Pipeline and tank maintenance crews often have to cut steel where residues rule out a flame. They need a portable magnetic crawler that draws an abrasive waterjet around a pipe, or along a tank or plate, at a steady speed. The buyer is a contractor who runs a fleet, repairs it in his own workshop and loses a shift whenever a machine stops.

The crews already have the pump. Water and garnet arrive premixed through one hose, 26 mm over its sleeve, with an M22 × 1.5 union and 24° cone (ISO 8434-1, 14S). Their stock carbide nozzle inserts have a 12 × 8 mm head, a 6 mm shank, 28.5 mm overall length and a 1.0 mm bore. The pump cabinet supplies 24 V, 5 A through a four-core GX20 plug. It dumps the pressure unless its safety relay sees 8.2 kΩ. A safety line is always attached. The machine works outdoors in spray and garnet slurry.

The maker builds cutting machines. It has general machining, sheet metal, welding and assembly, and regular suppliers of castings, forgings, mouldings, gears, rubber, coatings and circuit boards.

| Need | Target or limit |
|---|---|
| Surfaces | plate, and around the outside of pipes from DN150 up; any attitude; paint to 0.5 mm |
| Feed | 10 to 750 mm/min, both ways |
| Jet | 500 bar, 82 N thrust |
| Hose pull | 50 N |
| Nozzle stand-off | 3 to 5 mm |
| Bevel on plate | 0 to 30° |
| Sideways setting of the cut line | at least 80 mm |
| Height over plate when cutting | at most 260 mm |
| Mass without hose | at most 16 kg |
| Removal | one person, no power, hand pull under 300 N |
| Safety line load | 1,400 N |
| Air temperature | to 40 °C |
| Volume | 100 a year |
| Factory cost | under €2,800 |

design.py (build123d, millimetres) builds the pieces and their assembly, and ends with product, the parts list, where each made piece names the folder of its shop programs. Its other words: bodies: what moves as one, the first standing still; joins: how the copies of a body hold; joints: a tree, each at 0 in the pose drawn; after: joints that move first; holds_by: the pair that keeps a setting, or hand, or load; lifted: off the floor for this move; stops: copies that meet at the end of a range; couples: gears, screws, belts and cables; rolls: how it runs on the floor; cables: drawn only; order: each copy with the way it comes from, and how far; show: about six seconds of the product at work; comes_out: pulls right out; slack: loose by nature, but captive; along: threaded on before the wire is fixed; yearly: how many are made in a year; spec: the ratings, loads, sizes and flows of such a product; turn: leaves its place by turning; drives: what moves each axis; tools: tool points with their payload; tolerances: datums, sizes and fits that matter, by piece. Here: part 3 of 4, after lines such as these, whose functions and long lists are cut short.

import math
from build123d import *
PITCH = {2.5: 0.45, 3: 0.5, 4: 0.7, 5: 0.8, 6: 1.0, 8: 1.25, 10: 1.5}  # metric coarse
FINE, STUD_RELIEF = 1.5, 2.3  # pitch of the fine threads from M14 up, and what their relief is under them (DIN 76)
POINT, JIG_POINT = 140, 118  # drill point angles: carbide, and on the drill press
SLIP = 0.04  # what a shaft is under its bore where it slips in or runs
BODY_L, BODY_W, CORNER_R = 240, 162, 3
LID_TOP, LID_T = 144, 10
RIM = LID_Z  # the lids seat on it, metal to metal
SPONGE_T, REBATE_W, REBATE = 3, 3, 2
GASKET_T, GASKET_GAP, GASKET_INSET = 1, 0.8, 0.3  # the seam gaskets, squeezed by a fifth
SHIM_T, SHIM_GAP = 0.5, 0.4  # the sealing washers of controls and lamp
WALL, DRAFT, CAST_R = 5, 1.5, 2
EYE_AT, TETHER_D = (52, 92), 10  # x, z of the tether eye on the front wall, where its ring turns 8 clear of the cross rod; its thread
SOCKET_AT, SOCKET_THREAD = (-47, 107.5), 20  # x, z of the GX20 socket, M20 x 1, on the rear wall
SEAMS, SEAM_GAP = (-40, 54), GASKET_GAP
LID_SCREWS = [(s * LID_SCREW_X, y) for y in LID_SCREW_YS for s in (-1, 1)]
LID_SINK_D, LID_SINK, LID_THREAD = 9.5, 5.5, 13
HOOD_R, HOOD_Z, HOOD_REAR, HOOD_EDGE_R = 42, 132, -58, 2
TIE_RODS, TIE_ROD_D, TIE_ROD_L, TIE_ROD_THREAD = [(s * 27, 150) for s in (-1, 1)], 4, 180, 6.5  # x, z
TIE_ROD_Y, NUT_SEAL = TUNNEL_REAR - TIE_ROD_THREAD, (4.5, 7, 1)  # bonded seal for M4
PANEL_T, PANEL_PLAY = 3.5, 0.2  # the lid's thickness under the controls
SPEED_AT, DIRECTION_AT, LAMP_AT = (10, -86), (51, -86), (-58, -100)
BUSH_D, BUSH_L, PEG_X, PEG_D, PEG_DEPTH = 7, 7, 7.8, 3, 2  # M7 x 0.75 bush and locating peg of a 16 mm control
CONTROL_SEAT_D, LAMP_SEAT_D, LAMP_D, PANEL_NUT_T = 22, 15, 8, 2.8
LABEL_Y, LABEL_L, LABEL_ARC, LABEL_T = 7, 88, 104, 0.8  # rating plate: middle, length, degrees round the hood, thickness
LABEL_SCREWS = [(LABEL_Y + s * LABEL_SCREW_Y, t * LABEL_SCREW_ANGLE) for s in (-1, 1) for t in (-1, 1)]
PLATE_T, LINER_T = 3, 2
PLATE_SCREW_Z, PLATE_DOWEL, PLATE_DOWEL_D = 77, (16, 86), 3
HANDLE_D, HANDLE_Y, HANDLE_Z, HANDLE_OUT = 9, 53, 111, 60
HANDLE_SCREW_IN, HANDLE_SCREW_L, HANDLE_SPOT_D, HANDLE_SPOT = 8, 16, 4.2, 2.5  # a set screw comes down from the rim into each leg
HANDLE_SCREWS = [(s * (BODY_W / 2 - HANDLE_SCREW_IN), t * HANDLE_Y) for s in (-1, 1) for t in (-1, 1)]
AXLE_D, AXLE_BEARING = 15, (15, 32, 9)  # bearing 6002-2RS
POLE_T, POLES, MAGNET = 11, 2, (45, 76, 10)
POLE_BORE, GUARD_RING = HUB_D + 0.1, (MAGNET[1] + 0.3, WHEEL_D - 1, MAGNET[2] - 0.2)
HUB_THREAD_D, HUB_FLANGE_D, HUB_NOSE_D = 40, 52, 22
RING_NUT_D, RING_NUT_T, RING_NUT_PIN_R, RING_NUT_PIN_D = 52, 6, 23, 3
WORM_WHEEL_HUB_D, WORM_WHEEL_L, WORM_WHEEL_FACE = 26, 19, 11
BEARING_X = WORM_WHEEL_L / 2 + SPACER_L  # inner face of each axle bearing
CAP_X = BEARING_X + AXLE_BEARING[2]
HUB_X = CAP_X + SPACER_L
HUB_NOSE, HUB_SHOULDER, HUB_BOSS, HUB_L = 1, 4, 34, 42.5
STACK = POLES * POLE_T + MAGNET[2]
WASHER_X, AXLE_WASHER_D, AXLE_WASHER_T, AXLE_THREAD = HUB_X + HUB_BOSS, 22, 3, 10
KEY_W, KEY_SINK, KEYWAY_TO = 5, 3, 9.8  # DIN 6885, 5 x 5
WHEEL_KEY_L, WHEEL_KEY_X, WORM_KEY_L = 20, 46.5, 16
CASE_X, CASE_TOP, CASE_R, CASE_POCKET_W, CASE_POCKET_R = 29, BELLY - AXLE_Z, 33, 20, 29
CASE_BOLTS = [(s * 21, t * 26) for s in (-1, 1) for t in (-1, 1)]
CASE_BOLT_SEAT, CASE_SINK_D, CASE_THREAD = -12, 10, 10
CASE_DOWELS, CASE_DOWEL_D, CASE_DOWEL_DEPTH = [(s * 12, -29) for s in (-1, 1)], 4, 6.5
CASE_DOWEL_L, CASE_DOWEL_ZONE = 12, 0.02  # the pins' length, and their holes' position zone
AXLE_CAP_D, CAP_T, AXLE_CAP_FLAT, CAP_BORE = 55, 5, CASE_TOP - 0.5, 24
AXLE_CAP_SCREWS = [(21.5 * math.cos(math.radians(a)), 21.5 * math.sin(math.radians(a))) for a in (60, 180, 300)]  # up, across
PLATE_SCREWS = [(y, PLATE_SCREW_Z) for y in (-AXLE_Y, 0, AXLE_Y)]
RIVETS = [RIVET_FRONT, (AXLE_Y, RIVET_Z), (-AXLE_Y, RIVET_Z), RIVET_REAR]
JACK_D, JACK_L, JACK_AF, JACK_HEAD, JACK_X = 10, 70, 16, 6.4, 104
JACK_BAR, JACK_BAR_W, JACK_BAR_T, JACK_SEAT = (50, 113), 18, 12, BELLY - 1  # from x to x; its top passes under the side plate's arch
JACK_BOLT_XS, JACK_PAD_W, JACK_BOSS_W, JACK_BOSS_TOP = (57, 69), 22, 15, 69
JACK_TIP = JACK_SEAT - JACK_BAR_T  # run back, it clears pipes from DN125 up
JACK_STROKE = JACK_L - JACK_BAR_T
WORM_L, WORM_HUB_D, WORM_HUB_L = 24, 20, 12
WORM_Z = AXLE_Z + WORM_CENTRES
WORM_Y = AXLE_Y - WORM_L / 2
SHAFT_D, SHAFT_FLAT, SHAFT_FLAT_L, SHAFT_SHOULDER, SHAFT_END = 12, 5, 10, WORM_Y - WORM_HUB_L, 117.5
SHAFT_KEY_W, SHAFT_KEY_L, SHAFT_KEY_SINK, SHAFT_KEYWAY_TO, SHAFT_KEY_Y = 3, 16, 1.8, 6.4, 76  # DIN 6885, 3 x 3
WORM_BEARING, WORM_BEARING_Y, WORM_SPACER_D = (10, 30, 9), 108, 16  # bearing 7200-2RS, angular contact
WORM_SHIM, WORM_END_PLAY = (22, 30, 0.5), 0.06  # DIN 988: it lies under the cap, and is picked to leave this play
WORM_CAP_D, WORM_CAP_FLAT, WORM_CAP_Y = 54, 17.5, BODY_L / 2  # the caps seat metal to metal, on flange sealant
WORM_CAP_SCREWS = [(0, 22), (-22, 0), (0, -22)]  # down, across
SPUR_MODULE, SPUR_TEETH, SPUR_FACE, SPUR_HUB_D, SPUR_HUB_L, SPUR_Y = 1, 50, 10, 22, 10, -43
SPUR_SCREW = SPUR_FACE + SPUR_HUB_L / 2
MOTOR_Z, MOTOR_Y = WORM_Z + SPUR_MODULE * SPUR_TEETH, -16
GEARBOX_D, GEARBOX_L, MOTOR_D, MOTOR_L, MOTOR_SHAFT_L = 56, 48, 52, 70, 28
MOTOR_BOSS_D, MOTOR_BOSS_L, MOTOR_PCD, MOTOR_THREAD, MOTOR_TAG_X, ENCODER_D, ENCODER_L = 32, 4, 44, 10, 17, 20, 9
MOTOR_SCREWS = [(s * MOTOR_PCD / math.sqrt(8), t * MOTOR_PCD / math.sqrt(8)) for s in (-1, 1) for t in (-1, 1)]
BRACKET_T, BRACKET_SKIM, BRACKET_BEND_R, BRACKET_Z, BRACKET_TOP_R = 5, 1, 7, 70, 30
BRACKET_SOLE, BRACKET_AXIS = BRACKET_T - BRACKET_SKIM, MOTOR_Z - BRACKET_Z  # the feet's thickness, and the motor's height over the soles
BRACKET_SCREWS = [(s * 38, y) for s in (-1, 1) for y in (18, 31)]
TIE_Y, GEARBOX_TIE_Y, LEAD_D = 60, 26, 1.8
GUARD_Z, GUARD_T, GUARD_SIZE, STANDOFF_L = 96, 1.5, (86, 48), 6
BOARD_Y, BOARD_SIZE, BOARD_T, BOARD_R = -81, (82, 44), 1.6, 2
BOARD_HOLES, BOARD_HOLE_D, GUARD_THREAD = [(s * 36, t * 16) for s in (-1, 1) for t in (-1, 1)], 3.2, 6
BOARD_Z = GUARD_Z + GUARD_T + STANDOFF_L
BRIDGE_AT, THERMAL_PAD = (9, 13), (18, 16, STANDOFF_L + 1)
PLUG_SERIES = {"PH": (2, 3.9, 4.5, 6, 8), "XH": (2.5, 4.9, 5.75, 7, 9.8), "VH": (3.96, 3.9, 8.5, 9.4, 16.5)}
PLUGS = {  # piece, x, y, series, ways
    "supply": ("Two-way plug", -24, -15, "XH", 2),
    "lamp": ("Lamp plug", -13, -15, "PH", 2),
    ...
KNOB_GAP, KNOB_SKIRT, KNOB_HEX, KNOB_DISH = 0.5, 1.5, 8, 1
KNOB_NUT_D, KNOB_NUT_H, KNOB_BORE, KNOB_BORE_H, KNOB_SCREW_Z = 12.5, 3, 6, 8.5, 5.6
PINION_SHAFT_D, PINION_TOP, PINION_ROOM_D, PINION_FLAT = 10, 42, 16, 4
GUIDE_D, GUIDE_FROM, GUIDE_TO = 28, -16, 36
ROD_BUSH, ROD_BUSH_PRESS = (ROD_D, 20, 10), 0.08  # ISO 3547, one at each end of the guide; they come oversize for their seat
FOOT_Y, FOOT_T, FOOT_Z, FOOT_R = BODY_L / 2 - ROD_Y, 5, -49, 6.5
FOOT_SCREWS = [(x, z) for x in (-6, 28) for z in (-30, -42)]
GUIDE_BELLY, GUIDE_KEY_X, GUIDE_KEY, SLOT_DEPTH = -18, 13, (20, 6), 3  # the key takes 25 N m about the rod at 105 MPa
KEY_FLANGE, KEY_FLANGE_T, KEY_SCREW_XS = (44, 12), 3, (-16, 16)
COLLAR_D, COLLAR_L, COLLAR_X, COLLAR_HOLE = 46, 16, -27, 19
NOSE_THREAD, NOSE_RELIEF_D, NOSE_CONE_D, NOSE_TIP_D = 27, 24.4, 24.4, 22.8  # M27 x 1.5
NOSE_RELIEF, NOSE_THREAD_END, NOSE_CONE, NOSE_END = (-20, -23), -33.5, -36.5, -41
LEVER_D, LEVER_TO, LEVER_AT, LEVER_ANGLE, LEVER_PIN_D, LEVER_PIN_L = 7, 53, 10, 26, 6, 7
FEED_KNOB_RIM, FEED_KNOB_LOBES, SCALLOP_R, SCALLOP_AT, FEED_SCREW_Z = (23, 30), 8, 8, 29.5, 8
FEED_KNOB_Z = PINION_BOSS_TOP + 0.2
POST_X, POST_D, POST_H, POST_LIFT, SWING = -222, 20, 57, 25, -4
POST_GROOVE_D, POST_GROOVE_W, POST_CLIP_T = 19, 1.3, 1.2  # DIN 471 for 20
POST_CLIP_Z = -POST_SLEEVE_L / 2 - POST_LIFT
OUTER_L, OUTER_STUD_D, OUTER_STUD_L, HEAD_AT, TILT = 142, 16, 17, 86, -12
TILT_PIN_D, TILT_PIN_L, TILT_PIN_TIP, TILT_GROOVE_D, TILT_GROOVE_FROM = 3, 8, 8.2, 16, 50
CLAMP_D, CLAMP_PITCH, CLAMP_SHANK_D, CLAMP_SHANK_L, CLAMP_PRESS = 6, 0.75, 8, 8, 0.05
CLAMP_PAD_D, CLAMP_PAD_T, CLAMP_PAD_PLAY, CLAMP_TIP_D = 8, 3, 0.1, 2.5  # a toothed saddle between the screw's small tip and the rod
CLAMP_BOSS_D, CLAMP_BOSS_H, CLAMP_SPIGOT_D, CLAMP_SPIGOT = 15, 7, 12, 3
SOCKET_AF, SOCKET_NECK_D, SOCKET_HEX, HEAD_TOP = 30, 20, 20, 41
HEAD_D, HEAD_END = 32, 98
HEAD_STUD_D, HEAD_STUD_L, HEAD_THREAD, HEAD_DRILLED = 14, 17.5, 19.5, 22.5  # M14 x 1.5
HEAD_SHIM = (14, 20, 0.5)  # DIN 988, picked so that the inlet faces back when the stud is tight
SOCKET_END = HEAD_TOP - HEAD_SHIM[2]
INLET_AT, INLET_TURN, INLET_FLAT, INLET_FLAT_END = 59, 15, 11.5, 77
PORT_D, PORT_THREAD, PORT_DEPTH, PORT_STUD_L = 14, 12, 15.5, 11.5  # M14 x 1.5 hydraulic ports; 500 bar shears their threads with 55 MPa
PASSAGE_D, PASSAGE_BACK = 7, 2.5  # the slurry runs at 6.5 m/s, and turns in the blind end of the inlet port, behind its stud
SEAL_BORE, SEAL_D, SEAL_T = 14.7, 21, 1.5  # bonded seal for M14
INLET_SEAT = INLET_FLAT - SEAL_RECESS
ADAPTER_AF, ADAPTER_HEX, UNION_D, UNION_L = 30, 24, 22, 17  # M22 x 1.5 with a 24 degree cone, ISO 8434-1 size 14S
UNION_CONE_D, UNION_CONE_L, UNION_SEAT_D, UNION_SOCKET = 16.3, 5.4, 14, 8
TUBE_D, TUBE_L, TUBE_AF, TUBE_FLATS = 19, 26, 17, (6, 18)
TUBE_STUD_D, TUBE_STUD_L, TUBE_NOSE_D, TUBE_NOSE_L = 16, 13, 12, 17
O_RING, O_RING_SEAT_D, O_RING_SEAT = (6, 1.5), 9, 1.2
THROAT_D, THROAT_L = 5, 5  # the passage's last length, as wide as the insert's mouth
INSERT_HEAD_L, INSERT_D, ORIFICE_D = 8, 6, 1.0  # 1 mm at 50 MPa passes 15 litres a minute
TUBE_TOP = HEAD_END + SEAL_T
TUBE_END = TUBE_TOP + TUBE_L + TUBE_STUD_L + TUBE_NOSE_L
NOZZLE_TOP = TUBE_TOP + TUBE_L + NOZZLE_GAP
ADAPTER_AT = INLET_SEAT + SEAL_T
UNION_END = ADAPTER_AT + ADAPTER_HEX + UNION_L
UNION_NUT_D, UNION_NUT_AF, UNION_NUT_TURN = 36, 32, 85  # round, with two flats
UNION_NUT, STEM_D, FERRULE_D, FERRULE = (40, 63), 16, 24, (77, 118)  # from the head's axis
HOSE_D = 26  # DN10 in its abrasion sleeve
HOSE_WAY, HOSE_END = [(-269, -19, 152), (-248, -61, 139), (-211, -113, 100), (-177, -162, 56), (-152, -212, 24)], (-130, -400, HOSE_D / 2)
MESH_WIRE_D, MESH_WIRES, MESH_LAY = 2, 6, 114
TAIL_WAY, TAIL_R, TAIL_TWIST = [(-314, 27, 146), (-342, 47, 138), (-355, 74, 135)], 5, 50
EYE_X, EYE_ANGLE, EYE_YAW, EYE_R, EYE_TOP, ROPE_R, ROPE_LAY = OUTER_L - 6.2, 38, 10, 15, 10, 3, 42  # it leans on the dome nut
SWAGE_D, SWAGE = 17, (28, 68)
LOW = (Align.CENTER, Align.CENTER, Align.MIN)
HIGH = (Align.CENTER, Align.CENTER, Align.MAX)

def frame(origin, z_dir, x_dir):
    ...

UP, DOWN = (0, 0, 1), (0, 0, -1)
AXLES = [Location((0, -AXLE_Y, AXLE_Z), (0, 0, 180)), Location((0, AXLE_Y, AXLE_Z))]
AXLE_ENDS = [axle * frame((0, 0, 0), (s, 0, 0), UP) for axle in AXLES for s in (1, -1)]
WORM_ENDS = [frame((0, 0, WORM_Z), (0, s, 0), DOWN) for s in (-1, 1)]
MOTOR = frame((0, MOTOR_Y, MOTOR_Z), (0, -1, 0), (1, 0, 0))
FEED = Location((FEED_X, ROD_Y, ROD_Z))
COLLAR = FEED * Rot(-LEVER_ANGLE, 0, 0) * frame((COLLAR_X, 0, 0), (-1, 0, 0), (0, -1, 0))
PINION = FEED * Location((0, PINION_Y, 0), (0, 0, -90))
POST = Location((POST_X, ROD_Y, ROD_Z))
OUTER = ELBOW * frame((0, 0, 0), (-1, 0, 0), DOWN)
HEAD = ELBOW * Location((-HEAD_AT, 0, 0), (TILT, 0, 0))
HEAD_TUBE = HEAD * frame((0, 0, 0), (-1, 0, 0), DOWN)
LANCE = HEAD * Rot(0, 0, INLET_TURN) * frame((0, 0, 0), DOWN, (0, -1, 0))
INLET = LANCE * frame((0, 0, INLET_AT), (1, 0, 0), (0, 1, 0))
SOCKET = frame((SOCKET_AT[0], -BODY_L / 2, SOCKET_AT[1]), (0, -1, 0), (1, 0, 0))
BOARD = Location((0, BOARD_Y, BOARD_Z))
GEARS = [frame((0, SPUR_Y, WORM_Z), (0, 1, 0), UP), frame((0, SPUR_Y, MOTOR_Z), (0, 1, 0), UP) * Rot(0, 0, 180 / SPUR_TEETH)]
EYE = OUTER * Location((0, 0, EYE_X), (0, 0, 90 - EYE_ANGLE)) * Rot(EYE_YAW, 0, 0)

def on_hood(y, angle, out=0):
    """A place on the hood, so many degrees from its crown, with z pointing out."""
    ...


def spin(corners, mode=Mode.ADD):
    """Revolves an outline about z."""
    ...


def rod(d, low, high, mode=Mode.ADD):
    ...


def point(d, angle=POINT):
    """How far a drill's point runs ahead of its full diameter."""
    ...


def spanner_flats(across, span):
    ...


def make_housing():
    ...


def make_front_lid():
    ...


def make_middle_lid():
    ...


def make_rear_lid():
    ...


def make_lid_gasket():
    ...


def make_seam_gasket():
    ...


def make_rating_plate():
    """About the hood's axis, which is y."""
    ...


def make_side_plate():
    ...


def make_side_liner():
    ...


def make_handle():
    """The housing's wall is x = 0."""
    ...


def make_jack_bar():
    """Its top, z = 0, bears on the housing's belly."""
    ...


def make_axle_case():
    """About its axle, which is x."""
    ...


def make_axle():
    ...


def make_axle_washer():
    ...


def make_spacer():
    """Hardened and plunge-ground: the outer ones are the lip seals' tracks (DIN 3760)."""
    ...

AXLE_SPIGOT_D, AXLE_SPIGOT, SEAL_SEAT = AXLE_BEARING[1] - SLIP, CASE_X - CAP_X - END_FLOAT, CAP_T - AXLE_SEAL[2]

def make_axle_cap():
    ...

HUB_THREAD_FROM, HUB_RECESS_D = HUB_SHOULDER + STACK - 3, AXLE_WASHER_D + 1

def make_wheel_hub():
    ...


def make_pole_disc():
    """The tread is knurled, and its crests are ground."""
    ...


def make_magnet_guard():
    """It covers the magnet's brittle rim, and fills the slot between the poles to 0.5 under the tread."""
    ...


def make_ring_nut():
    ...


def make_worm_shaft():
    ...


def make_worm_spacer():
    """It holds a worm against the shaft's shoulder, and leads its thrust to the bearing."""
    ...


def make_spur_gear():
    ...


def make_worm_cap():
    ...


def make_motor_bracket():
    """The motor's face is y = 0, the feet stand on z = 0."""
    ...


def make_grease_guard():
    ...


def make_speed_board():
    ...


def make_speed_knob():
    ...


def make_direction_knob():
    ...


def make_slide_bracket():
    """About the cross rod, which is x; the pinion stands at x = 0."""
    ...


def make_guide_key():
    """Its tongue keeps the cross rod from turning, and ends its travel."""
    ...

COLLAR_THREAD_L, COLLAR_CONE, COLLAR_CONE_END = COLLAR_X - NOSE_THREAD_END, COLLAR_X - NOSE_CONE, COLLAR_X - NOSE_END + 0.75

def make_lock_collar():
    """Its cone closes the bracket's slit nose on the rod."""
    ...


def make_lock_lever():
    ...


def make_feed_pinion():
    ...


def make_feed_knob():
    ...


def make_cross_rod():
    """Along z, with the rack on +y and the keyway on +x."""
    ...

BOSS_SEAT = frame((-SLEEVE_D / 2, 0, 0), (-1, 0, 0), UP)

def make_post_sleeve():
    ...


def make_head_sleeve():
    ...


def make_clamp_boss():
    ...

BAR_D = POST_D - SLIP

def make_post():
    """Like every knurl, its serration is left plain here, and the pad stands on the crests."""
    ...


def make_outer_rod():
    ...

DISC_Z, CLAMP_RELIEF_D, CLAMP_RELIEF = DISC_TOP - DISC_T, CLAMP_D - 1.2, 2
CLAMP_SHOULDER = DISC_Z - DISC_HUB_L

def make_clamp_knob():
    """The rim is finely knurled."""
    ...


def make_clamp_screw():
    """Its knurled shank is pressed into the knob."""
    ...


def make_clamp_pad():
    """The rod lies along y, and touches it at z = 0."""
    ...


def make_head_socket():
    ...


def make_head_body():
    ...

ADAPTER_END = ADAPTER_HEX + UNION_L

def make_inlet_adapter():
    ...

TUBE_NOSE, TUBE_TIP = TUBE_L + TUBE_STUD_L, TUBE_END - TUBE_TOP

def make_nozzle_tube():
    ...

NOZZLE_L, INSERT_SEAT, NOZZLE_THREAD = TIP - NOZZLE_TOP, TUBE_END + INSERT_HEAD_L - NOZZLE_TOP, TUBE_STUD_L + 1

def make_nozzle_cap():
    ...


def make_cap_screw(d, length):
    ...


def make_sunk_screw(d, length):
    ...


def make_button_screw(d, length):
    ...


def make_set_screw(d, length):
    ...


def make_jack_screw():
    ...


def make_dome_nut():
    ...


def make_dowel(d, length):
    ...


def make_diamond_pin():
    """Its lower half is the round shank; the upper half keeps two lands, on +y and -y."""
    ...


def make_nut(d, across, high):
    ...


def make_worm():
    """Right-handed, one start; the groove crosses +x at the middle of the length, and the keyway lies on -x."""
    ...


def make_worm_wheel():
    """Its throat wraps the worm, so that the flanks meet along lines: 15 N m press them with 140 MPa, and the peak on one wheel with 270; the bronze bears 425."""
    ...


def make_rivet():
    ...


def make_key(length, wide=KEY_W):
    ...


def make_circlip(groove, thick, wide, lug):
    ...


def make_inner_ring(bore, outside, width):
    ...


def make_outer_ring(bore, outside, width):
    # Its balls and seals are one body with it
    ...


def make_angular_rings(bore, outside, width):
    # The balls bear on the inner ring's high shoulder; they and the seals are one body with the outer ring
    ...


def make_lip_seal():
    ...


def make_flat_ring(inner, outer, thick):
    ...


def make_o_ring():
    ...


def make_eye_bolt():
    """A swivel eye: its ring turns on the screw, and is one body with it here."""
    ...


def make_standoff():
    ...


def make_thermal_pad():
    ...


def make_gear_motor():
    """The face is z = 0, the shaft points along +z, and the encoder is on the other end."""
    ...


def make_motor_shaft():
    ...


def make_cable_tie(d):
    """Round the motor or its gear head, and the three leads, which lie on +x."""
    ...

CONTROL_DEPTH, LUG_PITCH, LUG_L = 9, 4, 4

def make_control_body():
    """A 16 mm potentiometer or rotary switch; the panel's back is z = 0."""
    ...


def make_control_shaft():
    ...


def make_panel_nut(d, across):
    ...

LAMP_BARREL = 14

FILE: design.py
def make_pilot_lamp():
    with BuildPart() as lamp:
        spin([(0, -LAMP_BARREL), (LAMP_D, -LAMP_BARREL, 0.4), (LAMP_D, 0), (13, 0), (13, 2), (12, 2), (12, 9), (0, 9)])
        fillet(lamp.edges().group_by(Axis.Z)[-1], 2.5)
        with Locations((0, 0, -LAMP_BARREL)), GridLocations(LUG_PITCH, 0, 2, 1):
            Box(2, 0.5, LUG_L - 1, align=HIGH)
    return lamp.part


def make_board_plug(name):
    """Header and keyed housing, mated."""
    *_, series, ways = PLUGS[name]
    pitch, ends, wide, header, mated = PLUG_SERIES[series]
    span, wall = (ways - 1) * pitch, 0.8
    with BuildPart() as plug:
        Box(span + ends, wide, header, align=LOW)
        Box(span + ends - 2 * wall, wide - 2 * wall, mated, align=LOW)
        with Locations((0, wide / 2, header / 2)):
            Box(span, 2 * wall, header, align=LOW, mode=Mode.SUBTRACT)
    return plug.part


STRAP_T, SOCKET_FLANGE, SOCKET_NOSE, SOCKET_BACK, SOCKET_CUPS, CUP_X, PLUG_END, CABLE_D = 1.5, 4, 17, -8, -12, 4, 56, 6


def make_socket():
    with BuildPart() as socket:
        spin([(0, SOCKET_BACK), (SOCKET_THREAD, SOCKET_BACK, 0.5), (SOCKET_THREAD, STRAP_T), (27, STRAP_T), (27, SOCKET_FLANGE, 0.5), (SOCKET_THREAD, SOCKET_FLANGE), (SOCKET_THREAD, SOCKET_NOSE, 0.4), (17, SOCKET_NOSE), (17, SOCKET_FLANGE), (0, SOCKET_FLANGE)])
        with PolarLocations(CUP_X, 4):
            rod(2.5, SOCKET_CUPS, SOCKET_BACK)
    return socket.part


def make_plug():
    with BuildPart() as plug:
        spin([(0, 5), (16.7, 5), (16.7, SOCKET_NOSE), (SOCKET_THREAD, SOCKET_NOSE), (SOCKET_THREAD, 6), (26, 6, 0.6), (26, SOCKET_NOSE + 1.5, 0.8), (21, SOCKET_NOSE + 1.5), (21, 33), (22, 33), (22, PLUG_END - 11), (14, PLUG_END - 7), (14, PLUG_END, 0.8), (CABLE_D, PLUG_END), (CABLE_D, PLUG_END - 8), (0, PLUG_END - 8)])
        with Locations((0, 0, 7.5)), PolarLocations(13, 24):
            Box(0.8, 1, 9, align=LOW, mode=Mode.SUBTRACT)  # the ring's grip
        with Locations((0, 0, PLUG_END - 3.5)), GridLocations(0, 17, 1, 2):
            Box(5, 7, 6)  # the cable clamp's ears and screws
            Cylinder(2, 9, rotation=(0, 90, 0))
    return plug.part


def make_dust_cap():
    """On its strap, whose eye seals the socket's flange."""
    aside = 26
    with BuildPart() as cap:
        with BuildSketch():
            Circle(13)
            Rectangle(aside + 3, 6, align=(Align.MIN, Align.CENTER))
            Circle(SOCKET_THREAD / 2, mode=Mode.SUBTRACT)
        extrude(amount=STRAP_T)
        with Locations((aside, 0)):
            rod(5, 0, 12)
            rod(23, 12, 30)
            fillet(cap.edges().filter_by(GeomType.CIRCLE).filter_by(lambda e: e.radius == 11.5).sort_by(Axis.Z)[0], 6)
            rod(SOCKET_THREAD - 0.4, 19, 30, Mode.SUBTRACT)
    return cap.part


def make_nozzle_insert():
    long = NOZZLE_L - INSERT_SEAT + INSERT_HEAD_L
    with BuildPart() as insert:
        spin([(THROAT_D, 0), (TUBE_NOSE_D - 0.1, 0), (TUBE_NOSE_D - 0.1, INSERT_HEAD_L, 0.3), (INSERT_D - SLIP, INSERT_HEAD_L), (INSERT_D - SLIP, long, 0.3), (ORIFICE_D, long), (ORIFICE_D, long - 12)])
    return insert.part


def make_union_nut():
    low, high = UNION_NUT
    with BuildPart() as nut:
        spin([(UNION_D, low), (UNION_NUT_D, low, 1), (UNION_NUT_D, high, 1), (STEM_D + 0.3, high), (STEM_D + 0.3, high - 4), (UNION_D, high - 4)])
        spanner_flats(UNION_NUT_AF, UNION_NUT)
    return nut.part


def make_hose_tail():
    """Cone nipple, stem and crimped ferrule."""
    collar = UNION_NUT[1] - 4
    with BuildPart() as tail:
        spin([(PASSAGE_D, UNION_END - UNION_CONE_L), (UNION_SEAT_D, UNION_END - UNION_CONE_L), (UNION_CONE_D, UNION_END), (UNION_CONE_D, collar - 4), (UNION_D - 2, collar - 4), (UNION_D - 2, collar), (STEM_D, collar), (STEM_D, FERRULE[0]), (FERRULE_D, FERRULE[0], 1.2), (FERRULE_D, FERRULE[1]), (PASSAGE_D, FERRULE[1])])
    return tail.part


def at(place, *point):
    return (place * Pos(*point)).position


def along(place, *way):
    return at(place, *way) - place.position


def stations(line, step, across):
    """Distance, point and two cross directions at even steps along a line, carried on without twist."""
    count, found = round(line.length / step), []
    for k in range(count + 1):
        ahead = line % (k / count)
        across = (across - ahead * across.dot(ahead)).normalized()
        found.append((line.length * k / count, line @ (k / count), across, ahead.cross(across)))
    return found


def around(station, radius, angle):
    return station[1] + (station[2] * math.cos(angle) + station[3] * math.sin(angle)) * radius


def wire(points, d):
    line, lengths = Edge.make_spline(points), len(points) // 8
    path = Wire([line.trim(k / lengths, (k + 1) / lengths) for k in range(lengths)])
    return Solid.sweep(Face(Wire.make_circle(d / 2, Plane(origin=line @ 0, z_dir=line % 0))), path)


def make_stocking_eye():
    """The stocking's eye of six-strand rope with its swaged sleeve; it hangs on the outer rod, which is z."""
    leg = [(SWAGE[0] + 2, 4.5), (14, 11), (0, EYE_R), (-EYE_TOP - 6, EYE_R - 2)]
    rope = stations(Edge.make_spline([*leg, (-EYE_TOP - EYE_R, 0), *[(x, -y) for x, y in leg[::-1]]]), 4, Vector(UP))
    strands = [wire([around(s, ROPE_R, math.tau * (k / 6 + s[0] / ROPE_LAY)) for s in rope], ROPE_R - 0.1) for k in range(6)]
    with BuildPart() as swage:
        with BuildSketch(Plane.YZ.offset(SWAGE[0])):
            SlotOverall(SWAGE_D + 2, SWAGE_D - 3)
        extrude(amount=SWAGE[1] - SWAGE[0])
    return Compound([swage.part.solid(), *strands])


if __name__ == "__main__":
    here = Location()
    on_side = lambda s, y, z, out: frame((s * (BODY_W / 2 + out), y, z), (s, 0, 0), UP)
    flat = lambda x: frame((x, 0, 0), (1, 0, 0), (0, 1, 0))

    stack = lambda k, extra=0: Pos(0, 0, HUB_X + HUB_SHOULDER + k * (POLE_T + MAGNET[2]) + extra)
    keyed = lambda z: frame((AXLE_D / 2 - KEY_SINK, 0, z), (1, 0, 0), UP)
    tie_rods = [frame((x, 0, z), (0, 1, 0), UP) for x, z in TIE_RODS]
    controls = [Location((x, y, LID_TOP - PANEL_T)) for x, y in (SPEED_AT, DIRECTION_AT)]
    knobs = [c * Pos(0, 0, PANEL_T + KNOB_GAP) for c in controls]
    clamps = [POST * frame((-BAR_D / 2, 0, 0), (-1, 0, 0), (0, 1, 0)), HEAD * frame((0, 0, BAR_D / 2), UP, (0, 1, 0))]
    header = {name: BOARD * Pos(x, y, BOARD_T) for name, (_, x, y, *_) in PLUGS.items()}

    seam_gasket = make_seam_gasket()
    tie_rod = make_dowel(TIE_ROD_D, TIE_ROD_L)
    nut_seal = make_flat_ring(*NUT_SEAL)
    tie_nut = make_nut(TIE_ROD_D, 7, 3.2)
    lid_screw = make_cap_screw(5, 16)
    rating_plate_screw = make_button_screw(2.5, 5)
    side_liner = make_side_liner()
    side_plate = make_side_plate()
    rivet = make_rivet()
    side_screw = make_cap_screw(6, 12)
    side_dowel = make_dowel(PLATE_DOWEL_D, 10)
    handle = make_handle()
    handle_screw = make_set_screw(4, HANDLE_SCREW_L)
    jack_bar_screw = make_cap_screw(5, 16)
    axle_case = make_axle_case()
    case_dowel = make_dowel(CASE_DOWEL_D, CASE_DOWEL_L)
    diamond_pin = make_diamond_pin()
    case_bolt = make_cap_screw(5, 40)
    axle = make_axle()
    worm_wheel = make_worm_wheel()
    worm_wheel_key = make_key(WORM_KEY_L)
    wheel_key = make_key(WHEEL_KEY_L)
    spacer = make_spacer()
    axle_bearing_inner_ring = make_inner_ring(*AXLE_BEARING)
    axle_bearing_outer_ring = make_outer_ring(*AXLE_BEARING)
    axle_cap = make_axle_cap()
    lip_seal = make_lip_seal()
    axle_cap_screw = make_sunk_screw(4, 12)
    wheel_hub = make_wheel_hub()
    pole_disc = make_pole_disc()
    ring_magnet = make_flat_ring(*MAGNET)
    magnet_guard = make_magnet_guard()
    ring_nut = make_ring_nut()
    axle_washer = make_axle_washer()
    axle_screw = make_cap_screw(6, 12)
    worm = make_worm()
    worm_key = make_key(SHAFT_KEY_L, SHAFT_KEY_W)
    worm_spacer = make_worm_spacer()
    worm_shim = make_flat_ring(WORM_SHIM[0], WORM_SHIM[1] - 0.1, WORM_SHIM[2])
    worm_bearing_inner_ring, worm_bearing_outer_ring = make_angular_rings(*WORM_BEARING)
    worm_cap = make_worm_cap()
    worm_cap_screw = make_cap_screw(4, 12)
    spur_gear = make_spur_gear()
    gear_set_screw = make_set_screw(5, 6)
    bracket_screw = make_cap_screw(5, 12)
    motor_screw = make_cap_screw(5, 12)
    standoff = make_standoff()
    board_screw = make_button_screw(3, 5)
    control_seal = make_flat_ring(BUSH_D, 10, SHIM_T)
    control_nut = make_panel_nut(BUSH_D, 10)
    knob_set_screw = make_set_screw(3, 6)
    slide_bracket_screw = make_cap_screw(6, 16)
    guide_key_screw = make_sunk_screw(4, 10)
    rod_bush = make_flat_ring(ROD_BUSH[0], ROD_BUSH[1] + ROD_BUSH_PRESS, ROD_BUSH[2])
    clamp_knob = make_clamp_knob()
    clamp_screw = make_clamp_screw()
    clamp_pad = make_clamp_pad()
    clamp_boss = make_clamp_boss()
    bonded_seal = make_flat_ring(SEAL_BORE, SEAL_D, SEAL_T)

    assembly = Compound(children=[
        here * make_housing(),  # Housing-1
        Pos(0, 0, RIM - REBATE) * make_lid_gasket(),  # Lid gasket-1
        *[frame((0, y + GASKET_T / 2, 0), (0, -1, 0), (1, 0, 0)) * seam_gasket for y in SEAMS],  # Seam gasket
        here * make_rear_lid(),  # Rear lid-1
        here * make_middle_lid(),  # Middle lid-1
        here * make_front_lid(),  # Front lid-1
        *[place * Pos(0, 0, TIE_ROD_Y) * tie_rod for place in tie_rods],  # Tie rod
        *[place * Pos(0, 0, BODY_L / 2) * nut_seal for place in tie_rods],  # Nut seal
        *[place * Pos(0, 0, BODY_L / 2 + NUT_SEAL[2]) * tie_nut for place in tie_rods],  # Tie nut
        *[Pos(x, y, LID_TOP - LID_SINK) * lid_screw for x, y in LID_SCREWS],  # Lid screw
        Pos(0, LABEL_Y, HOOD_Z) * make_rating_plate(),  # Rating plate-1
        *[on_hood(y, a, LABEL_T) * rating_plate_screw for y, a in LABEL_SCREWS],  # Rating plate screw
        *[place * side_liner for place in (flat(-BODY_W / 2 - LINER_T), flat(BODY_W / 2))],  # Side liner
        *[place * side_plate for place in (flat(-BODY_W / 2 - LINER_T - PLATE_T), flat(BODY_W / 2 + LINER_T))],  # Side plate
        *[on_side(s, y, z, LINER_T + PLATE_T) * rivet for s in (-1, 1) for y, z in RIVETS],  # Rivet
        *[on_side(s, y, z, LINER_T + PLATE_T) * side_screw for s in (-1, 1) for y, z in PLATE_SCREWS],  # Side screw
        *[on_side(s, *PLATE_DOWEL, -WALL - 0.5) * side_dowel for s in (-1, 1)],  # Side dowel
        *[Location((s * BODY_W / 2, 0, HANDLE_Z), (0, 0, 90 - 90 * s)) * handle for s in (-1, 1)],  # Handle
        *[Pos(x, y, HANDLE_Z + HANDLE_D / 2 - HANDLE_SPOT - point(HANDLE_SPOT_D - 3.1, JIG_POINT) + HANDLE_SCREW_L) * handle_screw for x, y in HANDLE_SCREWS],  # Handle screw
        frame((EYE_AT[0], BODY_L / 2, EYE_AT[1]), (0, 1, 0), (1, 0, 0)) * make_eye_bolt(),  # Tether eye-1
        Pos(0, 0, JACK_SEAT) * make_jack_bar(),  # Jack bar-1
        *[frame((x, 0, JACK_TIP + LID_SINK), DOWN, (1, 0, 0)) * jack_bar_screw for x in JACK_BOLT_XS],  # Jack bar screw
        Pos(JACK_X, 0, JACK_TIP + JACK_L) * make_jack_screw(),  # Jack screw-1
        *[place * axle_case for place in AXLES],  # Axle case
        *[a * Pos(*CASE_DOWELS[0], CASE_TOP - CASE_DOWEL_L / 2) * case_dowel for a in AXLES],  # Case dowel
        *[a * Pos(*CASE_DOWELS[1], CASE_TOP - CASE_DOWEL_L / 2) * diamond_pin for a in AXLES],  # Diamond pin
        *[a * frame((x, y, CASE_BOLT_SEAT), DOWN, (1, 0, 0)) * case_bolt for a in AXLES for x, y in CASE_BOLTS],  # Case bolt
        *[place * axle for place in AXLE_ENDS[::2]],  # Axle
        *[place * worm_wheel for place in AXLE_ENDS[::2]],  # Worm wheel
        *[e * keyed(0) * worm_wheel_key for e in AXLE_ENDS[::2]],  # Worm wheel key
        *[e * keyed(WHEEL_KEY_X) * wheel_key for e in AXLE_ENDS],  # Wheel key
        *[e * Pos(0, 0, z) * spacer for w, e in enumerate(AXLE_ENDS) for z in (CAP_X, WORM_WHEEL_L / 2)[: 1 + w % 2]],  # Spacer
        *[e * Pos(0, 0, BEARING_X) * axle_bearing_inner_ring for e in AXLE_ENDS],  # Axle bearing inner ring
        *[e * Pos(0, 0, BEARING_X) * axle_bearing_outer_ring for e in AXLE_ENDS],  # Axle bearing outer ring
        *[e * Pos(0, 0, CASE_X) * axle_cap for e in AXLE_ENDS],  # Axle cap
        *[e * Pos(0, 0, CASE_X + SEAL_SEAT) * lip_seal for e in AXLE_ENDS],  # Lip seal
        *[e * Pos(x, y, CASE_X + CAP_T) * axle_cap_screw for e in AXLE_ENDS for x, y in AXLE_CAP_SCREWS],  # Axle cap screw
        *[e * Pos(0, 0, HUB_X) * wheel_hub for e in AXLE_ENDS],  # Wheel hub
        *[e * stack(k) * pole_disc for e in AXLE_ENDS for k in range(POLES)],  # Pole disc
        *[e * stack(0, POLE_T) * ring_magnet for e in AXLE_ENDS],  # Ring magnet
        *[e * stack(0, POLE_T + (MAGNET[2] - GUARD_RING[2]) / 2) * magnet_guard for e in AXLE_ENDS],  # Magnet guard
        *[e * stack(0, STACK) * ring_nut for e in AXLE_ENDS],  # Ring nut
        *[e * Pos(0, 0, WASHER_X) * axle_washer for e in AXLE_ENDS],  # Axle washer
        *[e * Pos(0, 0, WASHER_X + AXLE_WASHER_T) * axle_screw for e in AXLE_ENDS],  # Axle screw
        frame((0, 0, WORM_Z), (0, 1, 0), UP) * make_worm_shaft(),  # Worm shaft-1
        *[e * Pos(0, 0, WORM_Y) * worm for e in WORM_ENDS],  # Worm
        *[Location((0, s * SHAFT_KEY_Y, WORM_Z + WORM_BEARING[0] / 2 - SHAFT_KEY_SINK), (0, 0, 90)) * worm_key for s in (-1, 1)],  # Worm key
        *[e * Pos(0, 0, WORM_Y + WORM_L) * worm_spacer for e in WORM_ENDS],  # Worm spacer
        *[e * Pos(0, 0, WORM_BEARING_Y + WORM_BEARING[2]) * worm_shim for e in WORM_ENDS],  # Worm shim
        *[e * Pos(0, 0, WORM_BEARING_Y) * worm_bearing_inner_ring for e in WORM_ENDS],  # Worm bearing inner ring
        *[e * Pos(0, 0, WORM_BEARING_Y) * worm_bearing_outer_ring for e in WORM_ENDS],  # Worm bearing outer ring
        *[e * Pos(0, 0, WORM_CAP_Y) * worm_cap for e in WORM_ENDS],  # Worm cap
        *[e * Pos(x, y, WORM_CAP_Y + CAP_T) * worm_cap_screw for e in WORM_ENDS for x, y in WORM_CAP_SCREWS],  # Worm cap screw
        *[place * spur_gear for place in GEARS],  # Spur gear
        *[g * frame((SHAFT_FLAT + 6, 0, SPUR_SCREW), (1, 0, 0), UP) * gear_set_screw for g in GEARS],  # Gear set screw
        Pos(0, MOTOR_Y, BRACKET_Z) * make_motor_bracket(),  # Motor bracket-1
        *[Pos(x, MOTOR_Y + y, BRACKET_Z + BRACKET_SOLE) * bracket_screw for x, y in BRACKET_SCREWS],  # Bracket screw
        MOTOR * make_gear_motor(),  # Gear motor-1
        GEARS[1] * frame((0, 0, MOTOR_Y - SPUR_Y), DOWN, (1, 0, 0)) * make_motor_shaft(),  # Motor shaft-1
        *[MOTOR * Pos(x, y, BRACKET_T) * motor_screw for x, y in MOTOR_SCREWS],  # Motor screw
        MOTOR * Pos(0, 0, MOTOR_Y - TIE_Y) * make_cable_tie(MOTOR_D),  # Cable tie-1
        MOTOR * Pos(0, 0, MOTOR_Y - GEARBOX_TIE_Y) * make_cable_tie(GEARBOX_D),  # Gear head tie-1
        Pos(0, BOARD_Y, GUARD_Z) * make_grease_guard(),  # Grease guard-1
        *[BOARD * Pos(x, y, -STANDOFF_L) * standoff for x, y in BOARD_HOLES],  # Standoff
        BOARD * Pos(*BRIDGE_AT, -STANDOFF_L) * make_thermal_pad(),  # Thermal pad-1
        BOARD * make_speed_board(),  # Speed board-1
        *[BOARD * Pos(x, y, BOARD_T) * board_screw for x, y in BOARD_HOLES],  # Board screw
        header["supply"] * make_board_plug("supply"),  # Two-way plug-1
        header["speed"] * make_board_plug("speed"),  # Three-way plug-1
        header["encoder"] * make_board_plug("encoder"),  # Four-way plug-1
        header["lamp"] * make_board_plug("lamp"),  # Lamp plug-1
        header["direction"] * make_board_plug("direction"),  # Switch plug-1
        header["pump"] * make_board_plug("pump"),  # Pump plug-1
        header["motor"] * make_board_plug("motor"),  # Motor plug-1
        controls[0] * make_control_body(),  # Potentiometer-1
        controls[0] * make_control_shaft(),  # Potentiometer shaft-1
        controls[1] * make_control_body(),  # Direction switch-1
        controls[1] * make_control_shaft(),  # Direction switch shaft-1
        *[c * Pos(0, 0, PANEL_T) * control_seal for c in controls],  # Control seal
        *[c * Pos(0, 0, PANEL_T + SHIM_GAP) * control_nut for c in controls],  # Control nut
        knobs[0] * make_speed_knob(),  # Speed knob-1
        knobs[1] * make_direction_knob(),  # Direction knob-1
        *[k * frame((0, 7.5, KNOB_SCREW_Z), (0, 1, 0), UP) * knob_set_screw for k in knobs],  # Knob set screw
        Pos(*LAMP_AT, LID_TOP) * make_flat_ring(LAMP_D, 13, SHIM_T),  # Lamp seal-1
        Pos(*LAMP_AT, LID_TOP + SHIM_GAP) * make_pilot_lamp(),  # Pilot lamp-1
        Pos(*LAMP_AT, LID_TOP - PANEL_T - PANEL_NUT_T) * make_panel_nut(LAMP_D, 11),  # Lamp nut-1
        SOCKET * make_dust_cap(),  # Dust cap-1
        SOCKET * make_socket(),  # Socket-1
        SOCKET * make_plug(),  # Plug-1
        FEED * make_slide_bracket(),  # Slide bracket-1
        *[FEED * frame((x, 0, 0), (1, 0, 0), UP) * rod_bush for x in (GUIDE_FROM, GUIDE_TO - ROD_BUSH[2])],  # Rod bush
        *[FEED * frame((x, FOOT_Y + FOOT_T, z), (0, 1, 0), UP) * slide_bracket_screw for x, z in FOOT_SCREWS],  # Slide bracket screw
        FEED * Pos(GUIDE_KEY_X, 0, GUIDE_BELLY) * make_guide_key(),  # Guide key-1
        *[FEED * frame((GUIDE_KEY_X + x, 0, GUIDE_BELLY - KEY_FLANGE_T), DOWN, (1, 0, 0)) * guide_key_screw for x in KEY_SCREW_XS],  # Guide key screw
        COLLAR * make_lock_collar(),  # Lock collar-1
        COLLAR * frame((COLLAR_D / 2, 0, LEVER_AT), (1, 0, 0), UP) * make_lock_lever(),  # Lock lever-1
        PINION * make_feed_pinion(),  # Feed pinion-1
        PINION * Pos(0, 0, FEED_KNOB_Z) * make_feed_knob(),  # Feed knob-1
        PINION * frame((-PINION_FLAT - 6, 0, FEED_KNOB_Z + FEED_SCREW_Z), (-1, 0, 0), UP) * make_set_screw(5, 6),  # Feed set screw-1
        FEED * frame((0, 0, 0), (1, 0, 0), DOWN) * make_cross_rod(),  # Cross rod-1
        POST * make_post_sleeve(),  # Post sleeve-1
        POST * Rot(0, 0, SWING) * make_post(),  # Post-1
        POST * Pos(0, 0, POST_CLIP_Z - POST_CLIP_T) * make_circlip(POST_GROOVE_D, POST_CLIP_T, 2.6, 4),  # Post circlip-1
        OUTER * make_outer_rod(),  # Outer rod-1
        OUTER * Location((0, 0, OUTER_L), (0, 0, 20)) * make_dome_nut(),  # Dome nut-1
        *[place * clamp_knob for place in clamps],  # Clamp knob
        *[place * clamp_screw for place in clamps],  # Clamp screw
        *[place * clamp_pad for place in clamps],  # Clamp pad
        *[place * clamp_boss for place in (POST * BOSS_SEAT, HEAD_TUBE * BOSS_SEAT)],  # Clamp boss
        HEAD_TUBE * make_head_sleeve(),  # Head sleeve-1
        HEAD * frame((0, 0, 0), DOWN, (0, -1, 0)) * make_head_socket(),  # Head socket-1
        LANCE * Pos(0, 0, TILT_PIN_TIP) * make_dowel(TILT_PIN_D, TILT_PIN_L),  # Tilt pin-1
        LANCE * Pos(0, 0, SOCKET_END) * make_flat_ring(*HEAD_SHIM),  # Head shim-1
        LANCE * make_head_body(),  # Head body-1
        *[place * bonded_seal for place in (INLET * Pos(0, 0, INLET_SEAT), LANCE * Pos(0, 0, HEAD_END))],  # Bonded seal
        INLET * Pos(0, 0, ADAPTER_AT) * make_inlet_adapter(),  # Inlet adapter-1
        LANCE * Pos(0, 0, TUBE_TOP) * make_nozzle_tube(),  # Nozzle tube-1
        LANCE * Pos(0, 0, TUBE_END - O_RING_SEAT / 2) * make_o_ring(),  # Nozzle seal-1
        LANCE * Pos(0, 0, TUBE_END) * make_nozzle_insert(),  # Nozzle insert-1
        LANCE * Pos(0, 0, NOZZLE_TOP) * make_nozzle_cap(),  # Nozzle cap-1
        INLET * Rot(0, 0, UNION_NUT_TURN) * make_union_nut(),  # Union nut-1
        INLET * make_hose_tail(),  # Hose tail-1
        EYE * make_stocking_eye(),  # Stocking eye-1
    ])


# ---- The product
YELLOW, STEEL, BARE = "#d9b800 paint", "stainless steel", "aluminium"
STRONG = "stainless steel 420"  # the bar comes quenched and tempered, with 600 MPa of yield
LEFT, RIGHT, BACK, AHEAD = (-1, 0, 0), (1, 0, 0), (0, -1, 0), (0, 1, 0)


def xyz(place, *point):
    return [round(v, 4) for v in at(place, *point)]


def way(place, *direction):
    return [round(v, 6) for v in along(place, *direction)]


def copies(piece, last, first=1):
    return [f"{piece}-{k}" for k in range(first, last + 1)]


def share(piece, each, k):
    """The k-th set of so many copies, counted from 0."""
    return copies(piece, each * (k + 1), each * k + 1)


def thread(male, d, start, end, pitch=None):
    ends = [p if isinstance(p, (list, tuple)) else [0, 0, p] for p in (start, end)]
    return {"male": male, "d": d, "pitch": pitch or PITCH[d], "from": ends[0], "to": ends[1]}


def made(name, material, finish, *threads):
    return {name: {"folder": name.lower().replace(" ", "_"), "material": material, "finish": finish, **({"threads": list(threads)} if threads else {})}}


def bought(name, what, material=None, finish=None, grams=None, *threads, **words):
    entry = {"bought": what, "material": material, "finish": finish, "grams": grams, "threads": list(threads), **words}
    return {name: {key: value for key, value in entry.items() if value}}


def put(names, source=None, travel=30, **words):
    return {"put": [names] if isinstance(names, str) else names, **({"from": list(source), "travel": travel} if source else {}), **words}


def group(name, *steps):
    return {"group": name, "steps": list(steps)}


def axle_copies(a):
    each = {"Axle": 1, "Worm wheel": 1, "Worm wheel key": 1, "Wheel key": 2, "Spacer": 3, "Axle bearing inner ring": 2, "Wheel hub": 2, "Pole disc": 2 * POLES, "Ring magnet": 2, "Magnet guard": 2, "Ring nut": 2, "Axle washer": 2, "Axle screw": 2}
    return [name for piece, count in each.items() for name in share(piece, count, a)]


def wheel_stack(w):
    inner, outer = share("Pole disc", POLES, w)
    return [inner, f"Ring magnet-{w + 1}", f"Magnet guard-{w + 1}", outer]


def seal_track(w):
    return f"Spacer-{3 * (w // 2) + w % 2 + 1}"


def axle_end_steps(w):
    out, n = way(AXLE_ENDS[w], 0, 0, 1), w + 1
    return [
        *[put(f"Spacer-{3 * n // 2}", out, 80)] * (w % 2),
        put([f"Axle bearing inner ring-{n}", f"Axle bearing outer ring-{n}"], out, 70),
        put(seal_track(w), out, 60),
        group(f"cap {n}", put(f"Axle cap-{n}"), put(f"Lip seal-{n}", out, 10)),
        put(f"@cap {n}", out, 60),
        put(share("Axle cap screw", 3, w), out, 15),
        put(f"Wheel key-{n}", UP, 10),
        group(f"wheel {n}", put(f"Wheel hub-{n}"), *[put(name, out, 45) for name in [*wheel_stack(w), f"Ring nut-{n}"]]),
        put(f"@wheel {n}", out, 50),
        put(f"Axle washer-{n}", out, 12),
        put(f"Axle screw-{n}", out, 20),
    ]


def axle_steps(a):
    n = a + 1
    keyed_axle = group(f"keyed axle {n}", put(f"Axle-{n}"), put(f"Worm wheel key-{n}", UP, 10))
    inside = [put(f"Axle case-{n}"), put([f"Case dowel-{n}", f"Diamond pin-{n}"], UP, 10), put(f"Worm wheel-{n}", UP, 50), keyed_axle, put(f"@keyed axle {n}", way(AXLE_ENDS[2 * a], 0, 0, 1), 115)]
    return [group(f"axle {n}", *inside, *axle_end_steps(2 * a), *axle_end_steps(2 * a + 1)), put(f"@axle {n}", DOWN, 50), put(share("Case bolt", 4, a), DOWN, 60)]


def worm_end_steps(n, out):
    bearing = [f"Worm bearing inner ring-{n}", f"Worm bearing outer ring-{n}"]
    return [put(f"Worm-{n}", out, 65), put(f"Worm spacer-{n}", out, 25), put(bearing, out, 20), put(f"Worm shim-{n}", out, 10), put(f"Worm cap-{n}", out, 10), put(share("Worm cap screw", 3, n - 1), out, 15)]


def side_steps(n, out):
    plate = group(f"side {n}", put(f"Side plate-{n}"), put(f"Side liner-{n}", [-v for v in out], 10), put(share("Rivet", len(RIVETS), n - 1), out, 10))
    return [put(f"Side dowel-{n}", out, 12), plate, put(f"@side {n}", out, 10), put(share("Side screw", 3, n - 1), out, 15)]


def lead(d, colour, *points):
    """A wire inside the carriage; an end is a point with its direction."""
    return {"d": d, "finish": f"{colour} plastic", "through": [["carriage", *map(list, p)] if len(p) == 2 else ["carriage", list(p)] for p in points]}


def pin(plug, k):
    _, x, y, series, ways = PLUGS[plug]
    pitch, *_, mated = PLUG_SERIES[series]
    return (x + (k - (ways - 1) / 2) * pitch, BOARD_Y + y, BOARD_Z + BOARD_T + mated), UP


def lug(control, offset, z):
    return (control[0] + offset * LUG_PITCH, control[1], z), UP


def beside_motor(up):
    """A lead's way along the motor, through both ties."""
    z = MOTOR_Z + up
    return [(44, -30, z - 1), (38, -4, z), *[((GEARBOX_TIE_X, GEARBOX_TIE_Y + y, z), AHEAD) for y in (-6, 8)], ((TIE_X, TIE_Y - 4, z), AHEAD), ((TIE_X, 95, z), AHEAD)]


def hose_and_stocking():
    """The supply hose, and the stocking's wires: woven round it, gathered in a tail, and swaged to the eye."""
    place = lambda body, point, *ahead: [body, [round(v, 2) for v in point], *ahead]
    line = Edge.make_spline([at(INLET, 0, 0, FERRULE[1]), *HOSE_WAY], [along(INLET, 0, 0, 1), (Vector(HOSE_WAY[-1]) - HOSE_WAY[-2]).normalized()])
    hose = stations(line, MESH_LAY / MESH_WIRES / 2, Vector(TAIL_WAY[0]) - line @ 0)
    tail = stations(Edge.make_spline([*TAIL_WAY, at(EYE, SWAGE[1], 0, 0)]), 33, hose[0][3])
    run = [place("head", hose[0][1], way(INLET, 0, 0, 1)), *[place("head", s[1]) for s in hose[4::4]], place("carriage", HOSE_END, BACK)]
    found, radius = [{"d": HOSE_D, "finish": "black rubber", "through": run}], HOSE_D / 2 + MESH_WIRE_D
    for hand in (-1, 1):
        for k in range(MESH_WIRES):
            start, turn = math.tau * (k + 0.5) / MESH_WIRES - math.pi, hand * math.pi / MESH_WIRES
            mesh = [around(s, radius + hand * (-1) ** n * MESH_WIRE_D / 2, start + n * turn) for n, s in enumerate(hose)][:1:-1]
            steps = 1 + round(abs(start) / 0.8)
            gather = [around(hose[0], radius + 1 + 2 * n / steps, start * (1 - 0.7 * n / steps)) + (line % 0) * (9 - 12 * n / steps) for n in range(1, steps + 1)]
            strand = [around(s, TAIL_R, start + turn / 2 + math.radians(TAIL_TWIST) * n) for n, s in enumerate(tail)]
            through = [*[place("head", p) for p in mesh + gather + strand[:1]], *[place("angled rod", p) for p in strand[1:-1]], place("eye", strand[-1], way(EYE, -1, 0, 0))]
            found.append({"d": MESH_WIRE_D, "finish": STEEL, "through": through})
    return found


LUG_Z, TAG_Y, TIE_X = LID_TOP - PANEL_T - CONTROL_DEPTH - LUG_L, MOTOR_Y + GEARBOX_L + MOTOR_L + 3, MOTOR_D / 2 + LEAD_D / 2 + 0.2
GEARBOX_TIE_X = TIE_X + (GEARBOX_D - MOTOR_D) / 2
CUP_Y, SIGNAL_D, COLOURS = -BODY_L / 2 - SOCKET_CUPS, 1.1, ("red", "black", "blue")
TRAVEL, LANCE_DOWN, TO_HOSE, ROD_OUT = "rear axle", way(LANCE, 0, 0, 1), way(INLET, 0, 0, 1), way(OUTER, 0, 0, 1)
LANCE_UP, JACK_TURN = way(LANCE, 0, 0, -1), 360 * JACK_STROKE / PITCH[JACK_D]

MOTOR_NAME = "planetary gear motor 24 V 30 W 3000 rpm, 25:1, 120 rpm 2 N m, 56 mm, with two-channel Hall encoder, 16 lines, 3.3 V"
POT_NAME, SWITCH_NAME = "potentiometer 16 mm 10k linear, sealed, M7 bush", "rotary switch 16 mm 1 pole 3 ways, 24 V 0.3 A, sealed, M7 bush"
HOSE_END_NAME = "crimped hose end DN10 with union nut M22 x 1.5, 24 degree cone 14S, stainless, 630 bar"
BUSH_THREAD = thread(True, BUSH_D, 0, BUSH_L, 0.75)
BOARD_PLUGS = [f"{piece}-1" for piece, *_ in PLUGS.values()]

product = {
    "name": "Magnetic pipe crawler for abrasive waterjet cutting",
    "yearly": 100,
    "pieces": {
        **made("Housing", "aluminium A356", YELLOW),
        **made("Rear lid", "aluminium A356", YELLOW),
        **made("Middle lid", "aluminium A356", YELLOW),
        **made("Front lid", "aluminium A356", YELLOW),
        **made("Lid gasket", "foam", "black rubber"),  # soft closed-cell CR sponge, self-adhesive on its underside
        **made("Seam gasket", "rubber NBR", "black rubber"),  # soft sheet, 40 Shore A: a harder one overloads the tie rods
        **made("Rating plate", "stainless steel 304", STEEL),
        **made("Side plate", "aluminium 5052-H32", YELLOW),
        **made("Side liner", "acetal (POM)", "white plastic"),
        **made("Handle", "stainless steel 304", STEEL),  # cold-drawn bar: peeling the crawler off its jack asks 100 MPa of it, and a hard pull 180
        **made("Jack bar", "aluminium 6061-T6", BARE, thread(False, JACK_D, (JACK_X, 0, 0), (JACK_X, 0, -JACK_BAR_T))),
        **made("Axle case", "aluminium 6061-T6", BARE),
        **made("Axle", "stainless steel 303", STEEL),
        **made("Axle washer", "stainless steel 303", STEEL),
        **made("Spacer", "stainless steel 420", STEEL),
        **made("Axle cap", "aluminium 6061-T6", BARE),
        **made("Wheel hub", "aluminium 6061-T6", BARE, thread(True, HUB_THREAD_D, HUB_THREAD_FROM + FINE, HUB_L, FINE)),
        **made("Pole disc", "mild steel S235", "nickel"),
        **made("Magnet guard", "aluminium 6061-T6", BARE),
        **made("Ring nut", "aluminium 6061-T6", BARE, thread(False, HUB_THREAD_D, 0, RING_NUT_T, FINE)),
        **made("Worm shaft", "steel C45", "blackened steel"),
        **made("Worm spacer", "stainless steel 303", STEEL),
        **made("Spur gear", "steel C45", "blackened steel"),
        **made("Worm cap", "aluminium 6061-T6", BARE),
        **made("Motor bracket", "aluminium 5052-H32", BARE),
        **made("Grease guard", "aluminium 5052-H32", BARE),
        **made("Speed board", "FR4", "green plastic"),
        **made("Speed knob", "aluminium 6061-T6", BARE),
        **made("Direction knob", "aluminium 6061-T6", BARE),
        **made("Slide bracket", "aluminium 6061-T6", BARE, thread(True, NOSE_THREAD, (NOSE_RELIEF[1], 0, 0), (NOSE_THREAD_END, 0, 0), FINE)),
        **made("Lock collar", "aluminium 7075-T6", BARE, thread(False, NOSE_THREAD, 0, COLLAR_THREAD_L, FINE)),
        **made("Lock lever", STRONG, STEEL),
        **made("Feed pinion", STRONG, STEEL),
        **made("Feed knob", "aluminium 6061-T6", BARE),
        **made("Cross rod", "stainless steel 304", STEEL),
        **made("Post sleeve", "stainless steel 304", STEEL),
        **made("Post", "stainless steel 304", STEEL),
        **made("Outer rod", "stainless steel 304", STEEL),
        **made("Clamp boss", "stainless steel 304", STEEL, thread(False, CLAMP_D, 0, CLAMP_BOSS_H, CLAMP_PITCH)),
        **made("Clamp knob", "aluminium 6061-T6", BARE),
        **made("Clamp screw", STRONG, STEEL, thread(True, CLAMP_D, CLAMP_PAD_T, CLAMP_SHOULDER - CLAMP_RELIEF, CLAMP_PITCH)),
        **made("Clamp pad", "stainless steel 420", STEEL),
        **made("Head sleeve", "stainless steel 304", STEEL),
        **made("Head socket", "stainless steel 304", STEEL, thread(False, HEAD_STUD_D, SOCKET_END, SOCKET_END - HEAD_THREAD, FINE)),
        **made("Head body", STRONG, STEEL, thread(True, HEAD_STUD_D, HEAD_TOP - HEAD_STUD_L, HEAD_TOP - 2 * FINE, FINE), thread(False, PORT_D, HEAD_END, HEAD_END - PORT_THREAD, FINE), thread(False, PORT_D, (INLET_SEAT, 0, INLET_AT), (INLET_SEAT - PORT_THREAD, 0, INLET_AT), FINE)),
        **made("Inlet adapter", STRONG, STEEL, thread(True, PORT_D, -PORT_STUD_L, -2 * FINE, FINE), thread(True, UNION_D, ADAPTER_HEX + 2 * FINE, ADAPTER_END, FINE)),
        **made("Nozzle tube", STRONG, STEEL, thread(True, PORT_D, -PORT_STUD_L, -2 * FINE, FINE), thread(True, TUBE_STUD_D, TUBE_L + 2 * FINE, TUBE_NOSE, FINE)),
        **made("Nozzle cap", "stainless steel 316", STEEL, thread(False, TUBE_STUD_D, 0, NOZZLE_THREAD, FINE)),
        **made("Guide key", "stainless steel 303", STEEL),
        **bought("Lid screw", "ISO4762 M5x16", finish=STEEL),
        **bought("Rating plate screw", "ISO7380 M2.5x5", finish=STEEL),
        **bought("Rivet", "RIVET 3x5", finish=BARE),
        **bought("Side screw", "ISO4762 M6x12", "stainless steel 304", "black stainless steel"),
        **bought("Side dowel", "ISO2338 3x10", "stainless steel 303", STEEL),
        **bought("Tie rod", "stud bolt DIN 976 M4 x 180, stainless A2", "stainless steel 304", STEEL, 14, thread(True, TIE_ROD_D, 0, TIE_ROD_L)),
        **bought("Nut seal", "bonded seal for M4, 4.5 x 7 x 1, stainless with NBR lip", "stainless steel 316", STEEL, 0.15),
        **bought("Tie nut", "ISO4032 M4", finish=STEEL),
        **bought("Handle screw", "ISO4026 M4x16", finish=STEEL),
        **bought("Tether eye", "swivel eye bolt M10 x 15, 400 kg in every direction, ring at most 42 across, zinc plated", "steel", "zinc steel", 86, thread(True, TETHER_D, 0, -15)),
        **bought("Jack bar screw", "ISO4762 M5x16", finish=STEEL),
        **bought("Jack screw", "ISO4017 M10x70", "stainless steel 316", STEEL),  # greased; a polyamide patch at its tip (DIN 267-28) keeps it from shaking down
        **bought("Case dowel", "ISO2338 4x12", "stainless steel 303", STEEL),
        **bought("Diamond pin", "diamond locating pin 4 x 12, shank r6, relieved head g6, stainless", "stainless steel 303", STEEL, 1),
        **bought("Case bolt", "ISO4762 M5x40", finish=STEEL),
        **bought("Worm wheel key", "parallel key DIN6885 A 5 x 5 x 16, steel C45", "steel C45", "steel", 2.9),
        **bought("Wheel key", "parallel key DIN6885 A 5 x 5 x 20, stainless A4", "stainless steel 316", STEEL, 3.7),
        **bought("Axle bearing inner ring", "BEARING 6002"),
        **bought("Axle bearing outer ring", "BEARING 6002"),
        **bought("Lip seal", "radial shaft seal 20 x 28 x 6, NBR, stainless spring", "rubber NBR", "black rubber", 4),  # its lip faces the slurry
        **bought("Axle cap screw", "ISO10642 M4x12", finish=STEEL),
        **bought("Ring magnet", "ring magnet NdFeB N42 76 x 45 x 10, axial, nickel plated", "NdFeB", "nickel", 221),
        **bought("Axle screw", "ISO4762 M6x12", finish=STEEL),
        **bought("Worm wheel", "throated worm wheel, module 1.25, 40 teeth, right hand, centrifugally cast CuSn12, bore 15 H7 with keyway", "phosphor bronze", "bronze", 159),
        **bought("Worm", "ground worm, module 1.25, 1 start, right hand, pitch diameter 26, hardened 58 HRC, bore 10 E7 with keyway", "case-hardening steel 16MnCr5", "steel", 104),
        **bought("Worm key", "parallel key DIN6885 A 3 x 3 x 16, steel C45", "steel C45", "steel", 1.1),
        **bought("Worm shim", "shim ring DIN 988 22 x 30 x 0.5, stainless A2", "stainless steel 304", STEEL, 1.3),
        **bought("Worm bearing inner ring", "angular contact ball bearing 7200-2RS, 10 x 30 x 9", "bearing steel 100Cr6", "steel", 9),
        **bought("Worm bearing outer ring", "angular contact ball bearing 7200-2RS, 10 x 30 x 9", "bearing steel 100Cr6", "steel", 22),
        **bought("Worm cap screw", "ISO4762 M4x12", finish=STEEL),
        **bought("Gear set screw", "ISO4026 M5x6", finish=STEEL),
        **bought("Bracket screw", "ISO4762 M5x12", finish=STEEL),
        **bought("Gear motor", MOTOR_NAME, "steel", "blackened steel", 1285, *[thread(False, 5, (x, y, 0), (x, y, -MOTOR_THREAD)) for x, y in MOTOR_SCREWS]),
        **bought("Motor shaft", MOTOR_NAME, "steel", "steel", 32),
        **bought("Motor screw", "ISO4762 M5x12", finish=STEEL),
        **bought("Cable tie", "cable tie 3.6 x 250, PA66", "PA6", "white plastic", 1, flexible=True),
        **bought("Gear head tie", "cable tie 3.6 x 280, PA66", "PA6", "white plastic", 1, flexible=True),
        **bought("Standoff", "brass hexagon pillar M3, 6 long, with a stud", "brass C360", "brass", 1.4, thread(True, 3, -0.75, -6), thread(False, 3, STANDOFF_L, 1.5)),
        **bought("Thermal pad", "thermal pad 18 x 16 x 7, silicone gap filler 3 W/mK, 35 Shore 00, insulating, self-adhesive on one side", "silicone", "grey rubber", 6),
        **bought("Board screw", "ISO7380 M3x5", finish=STEEL),
        **bought("Two-way plug", "JST XH connector, 2 ways, 3 A, header with housing", "PA6", "white plastic", 0.5),
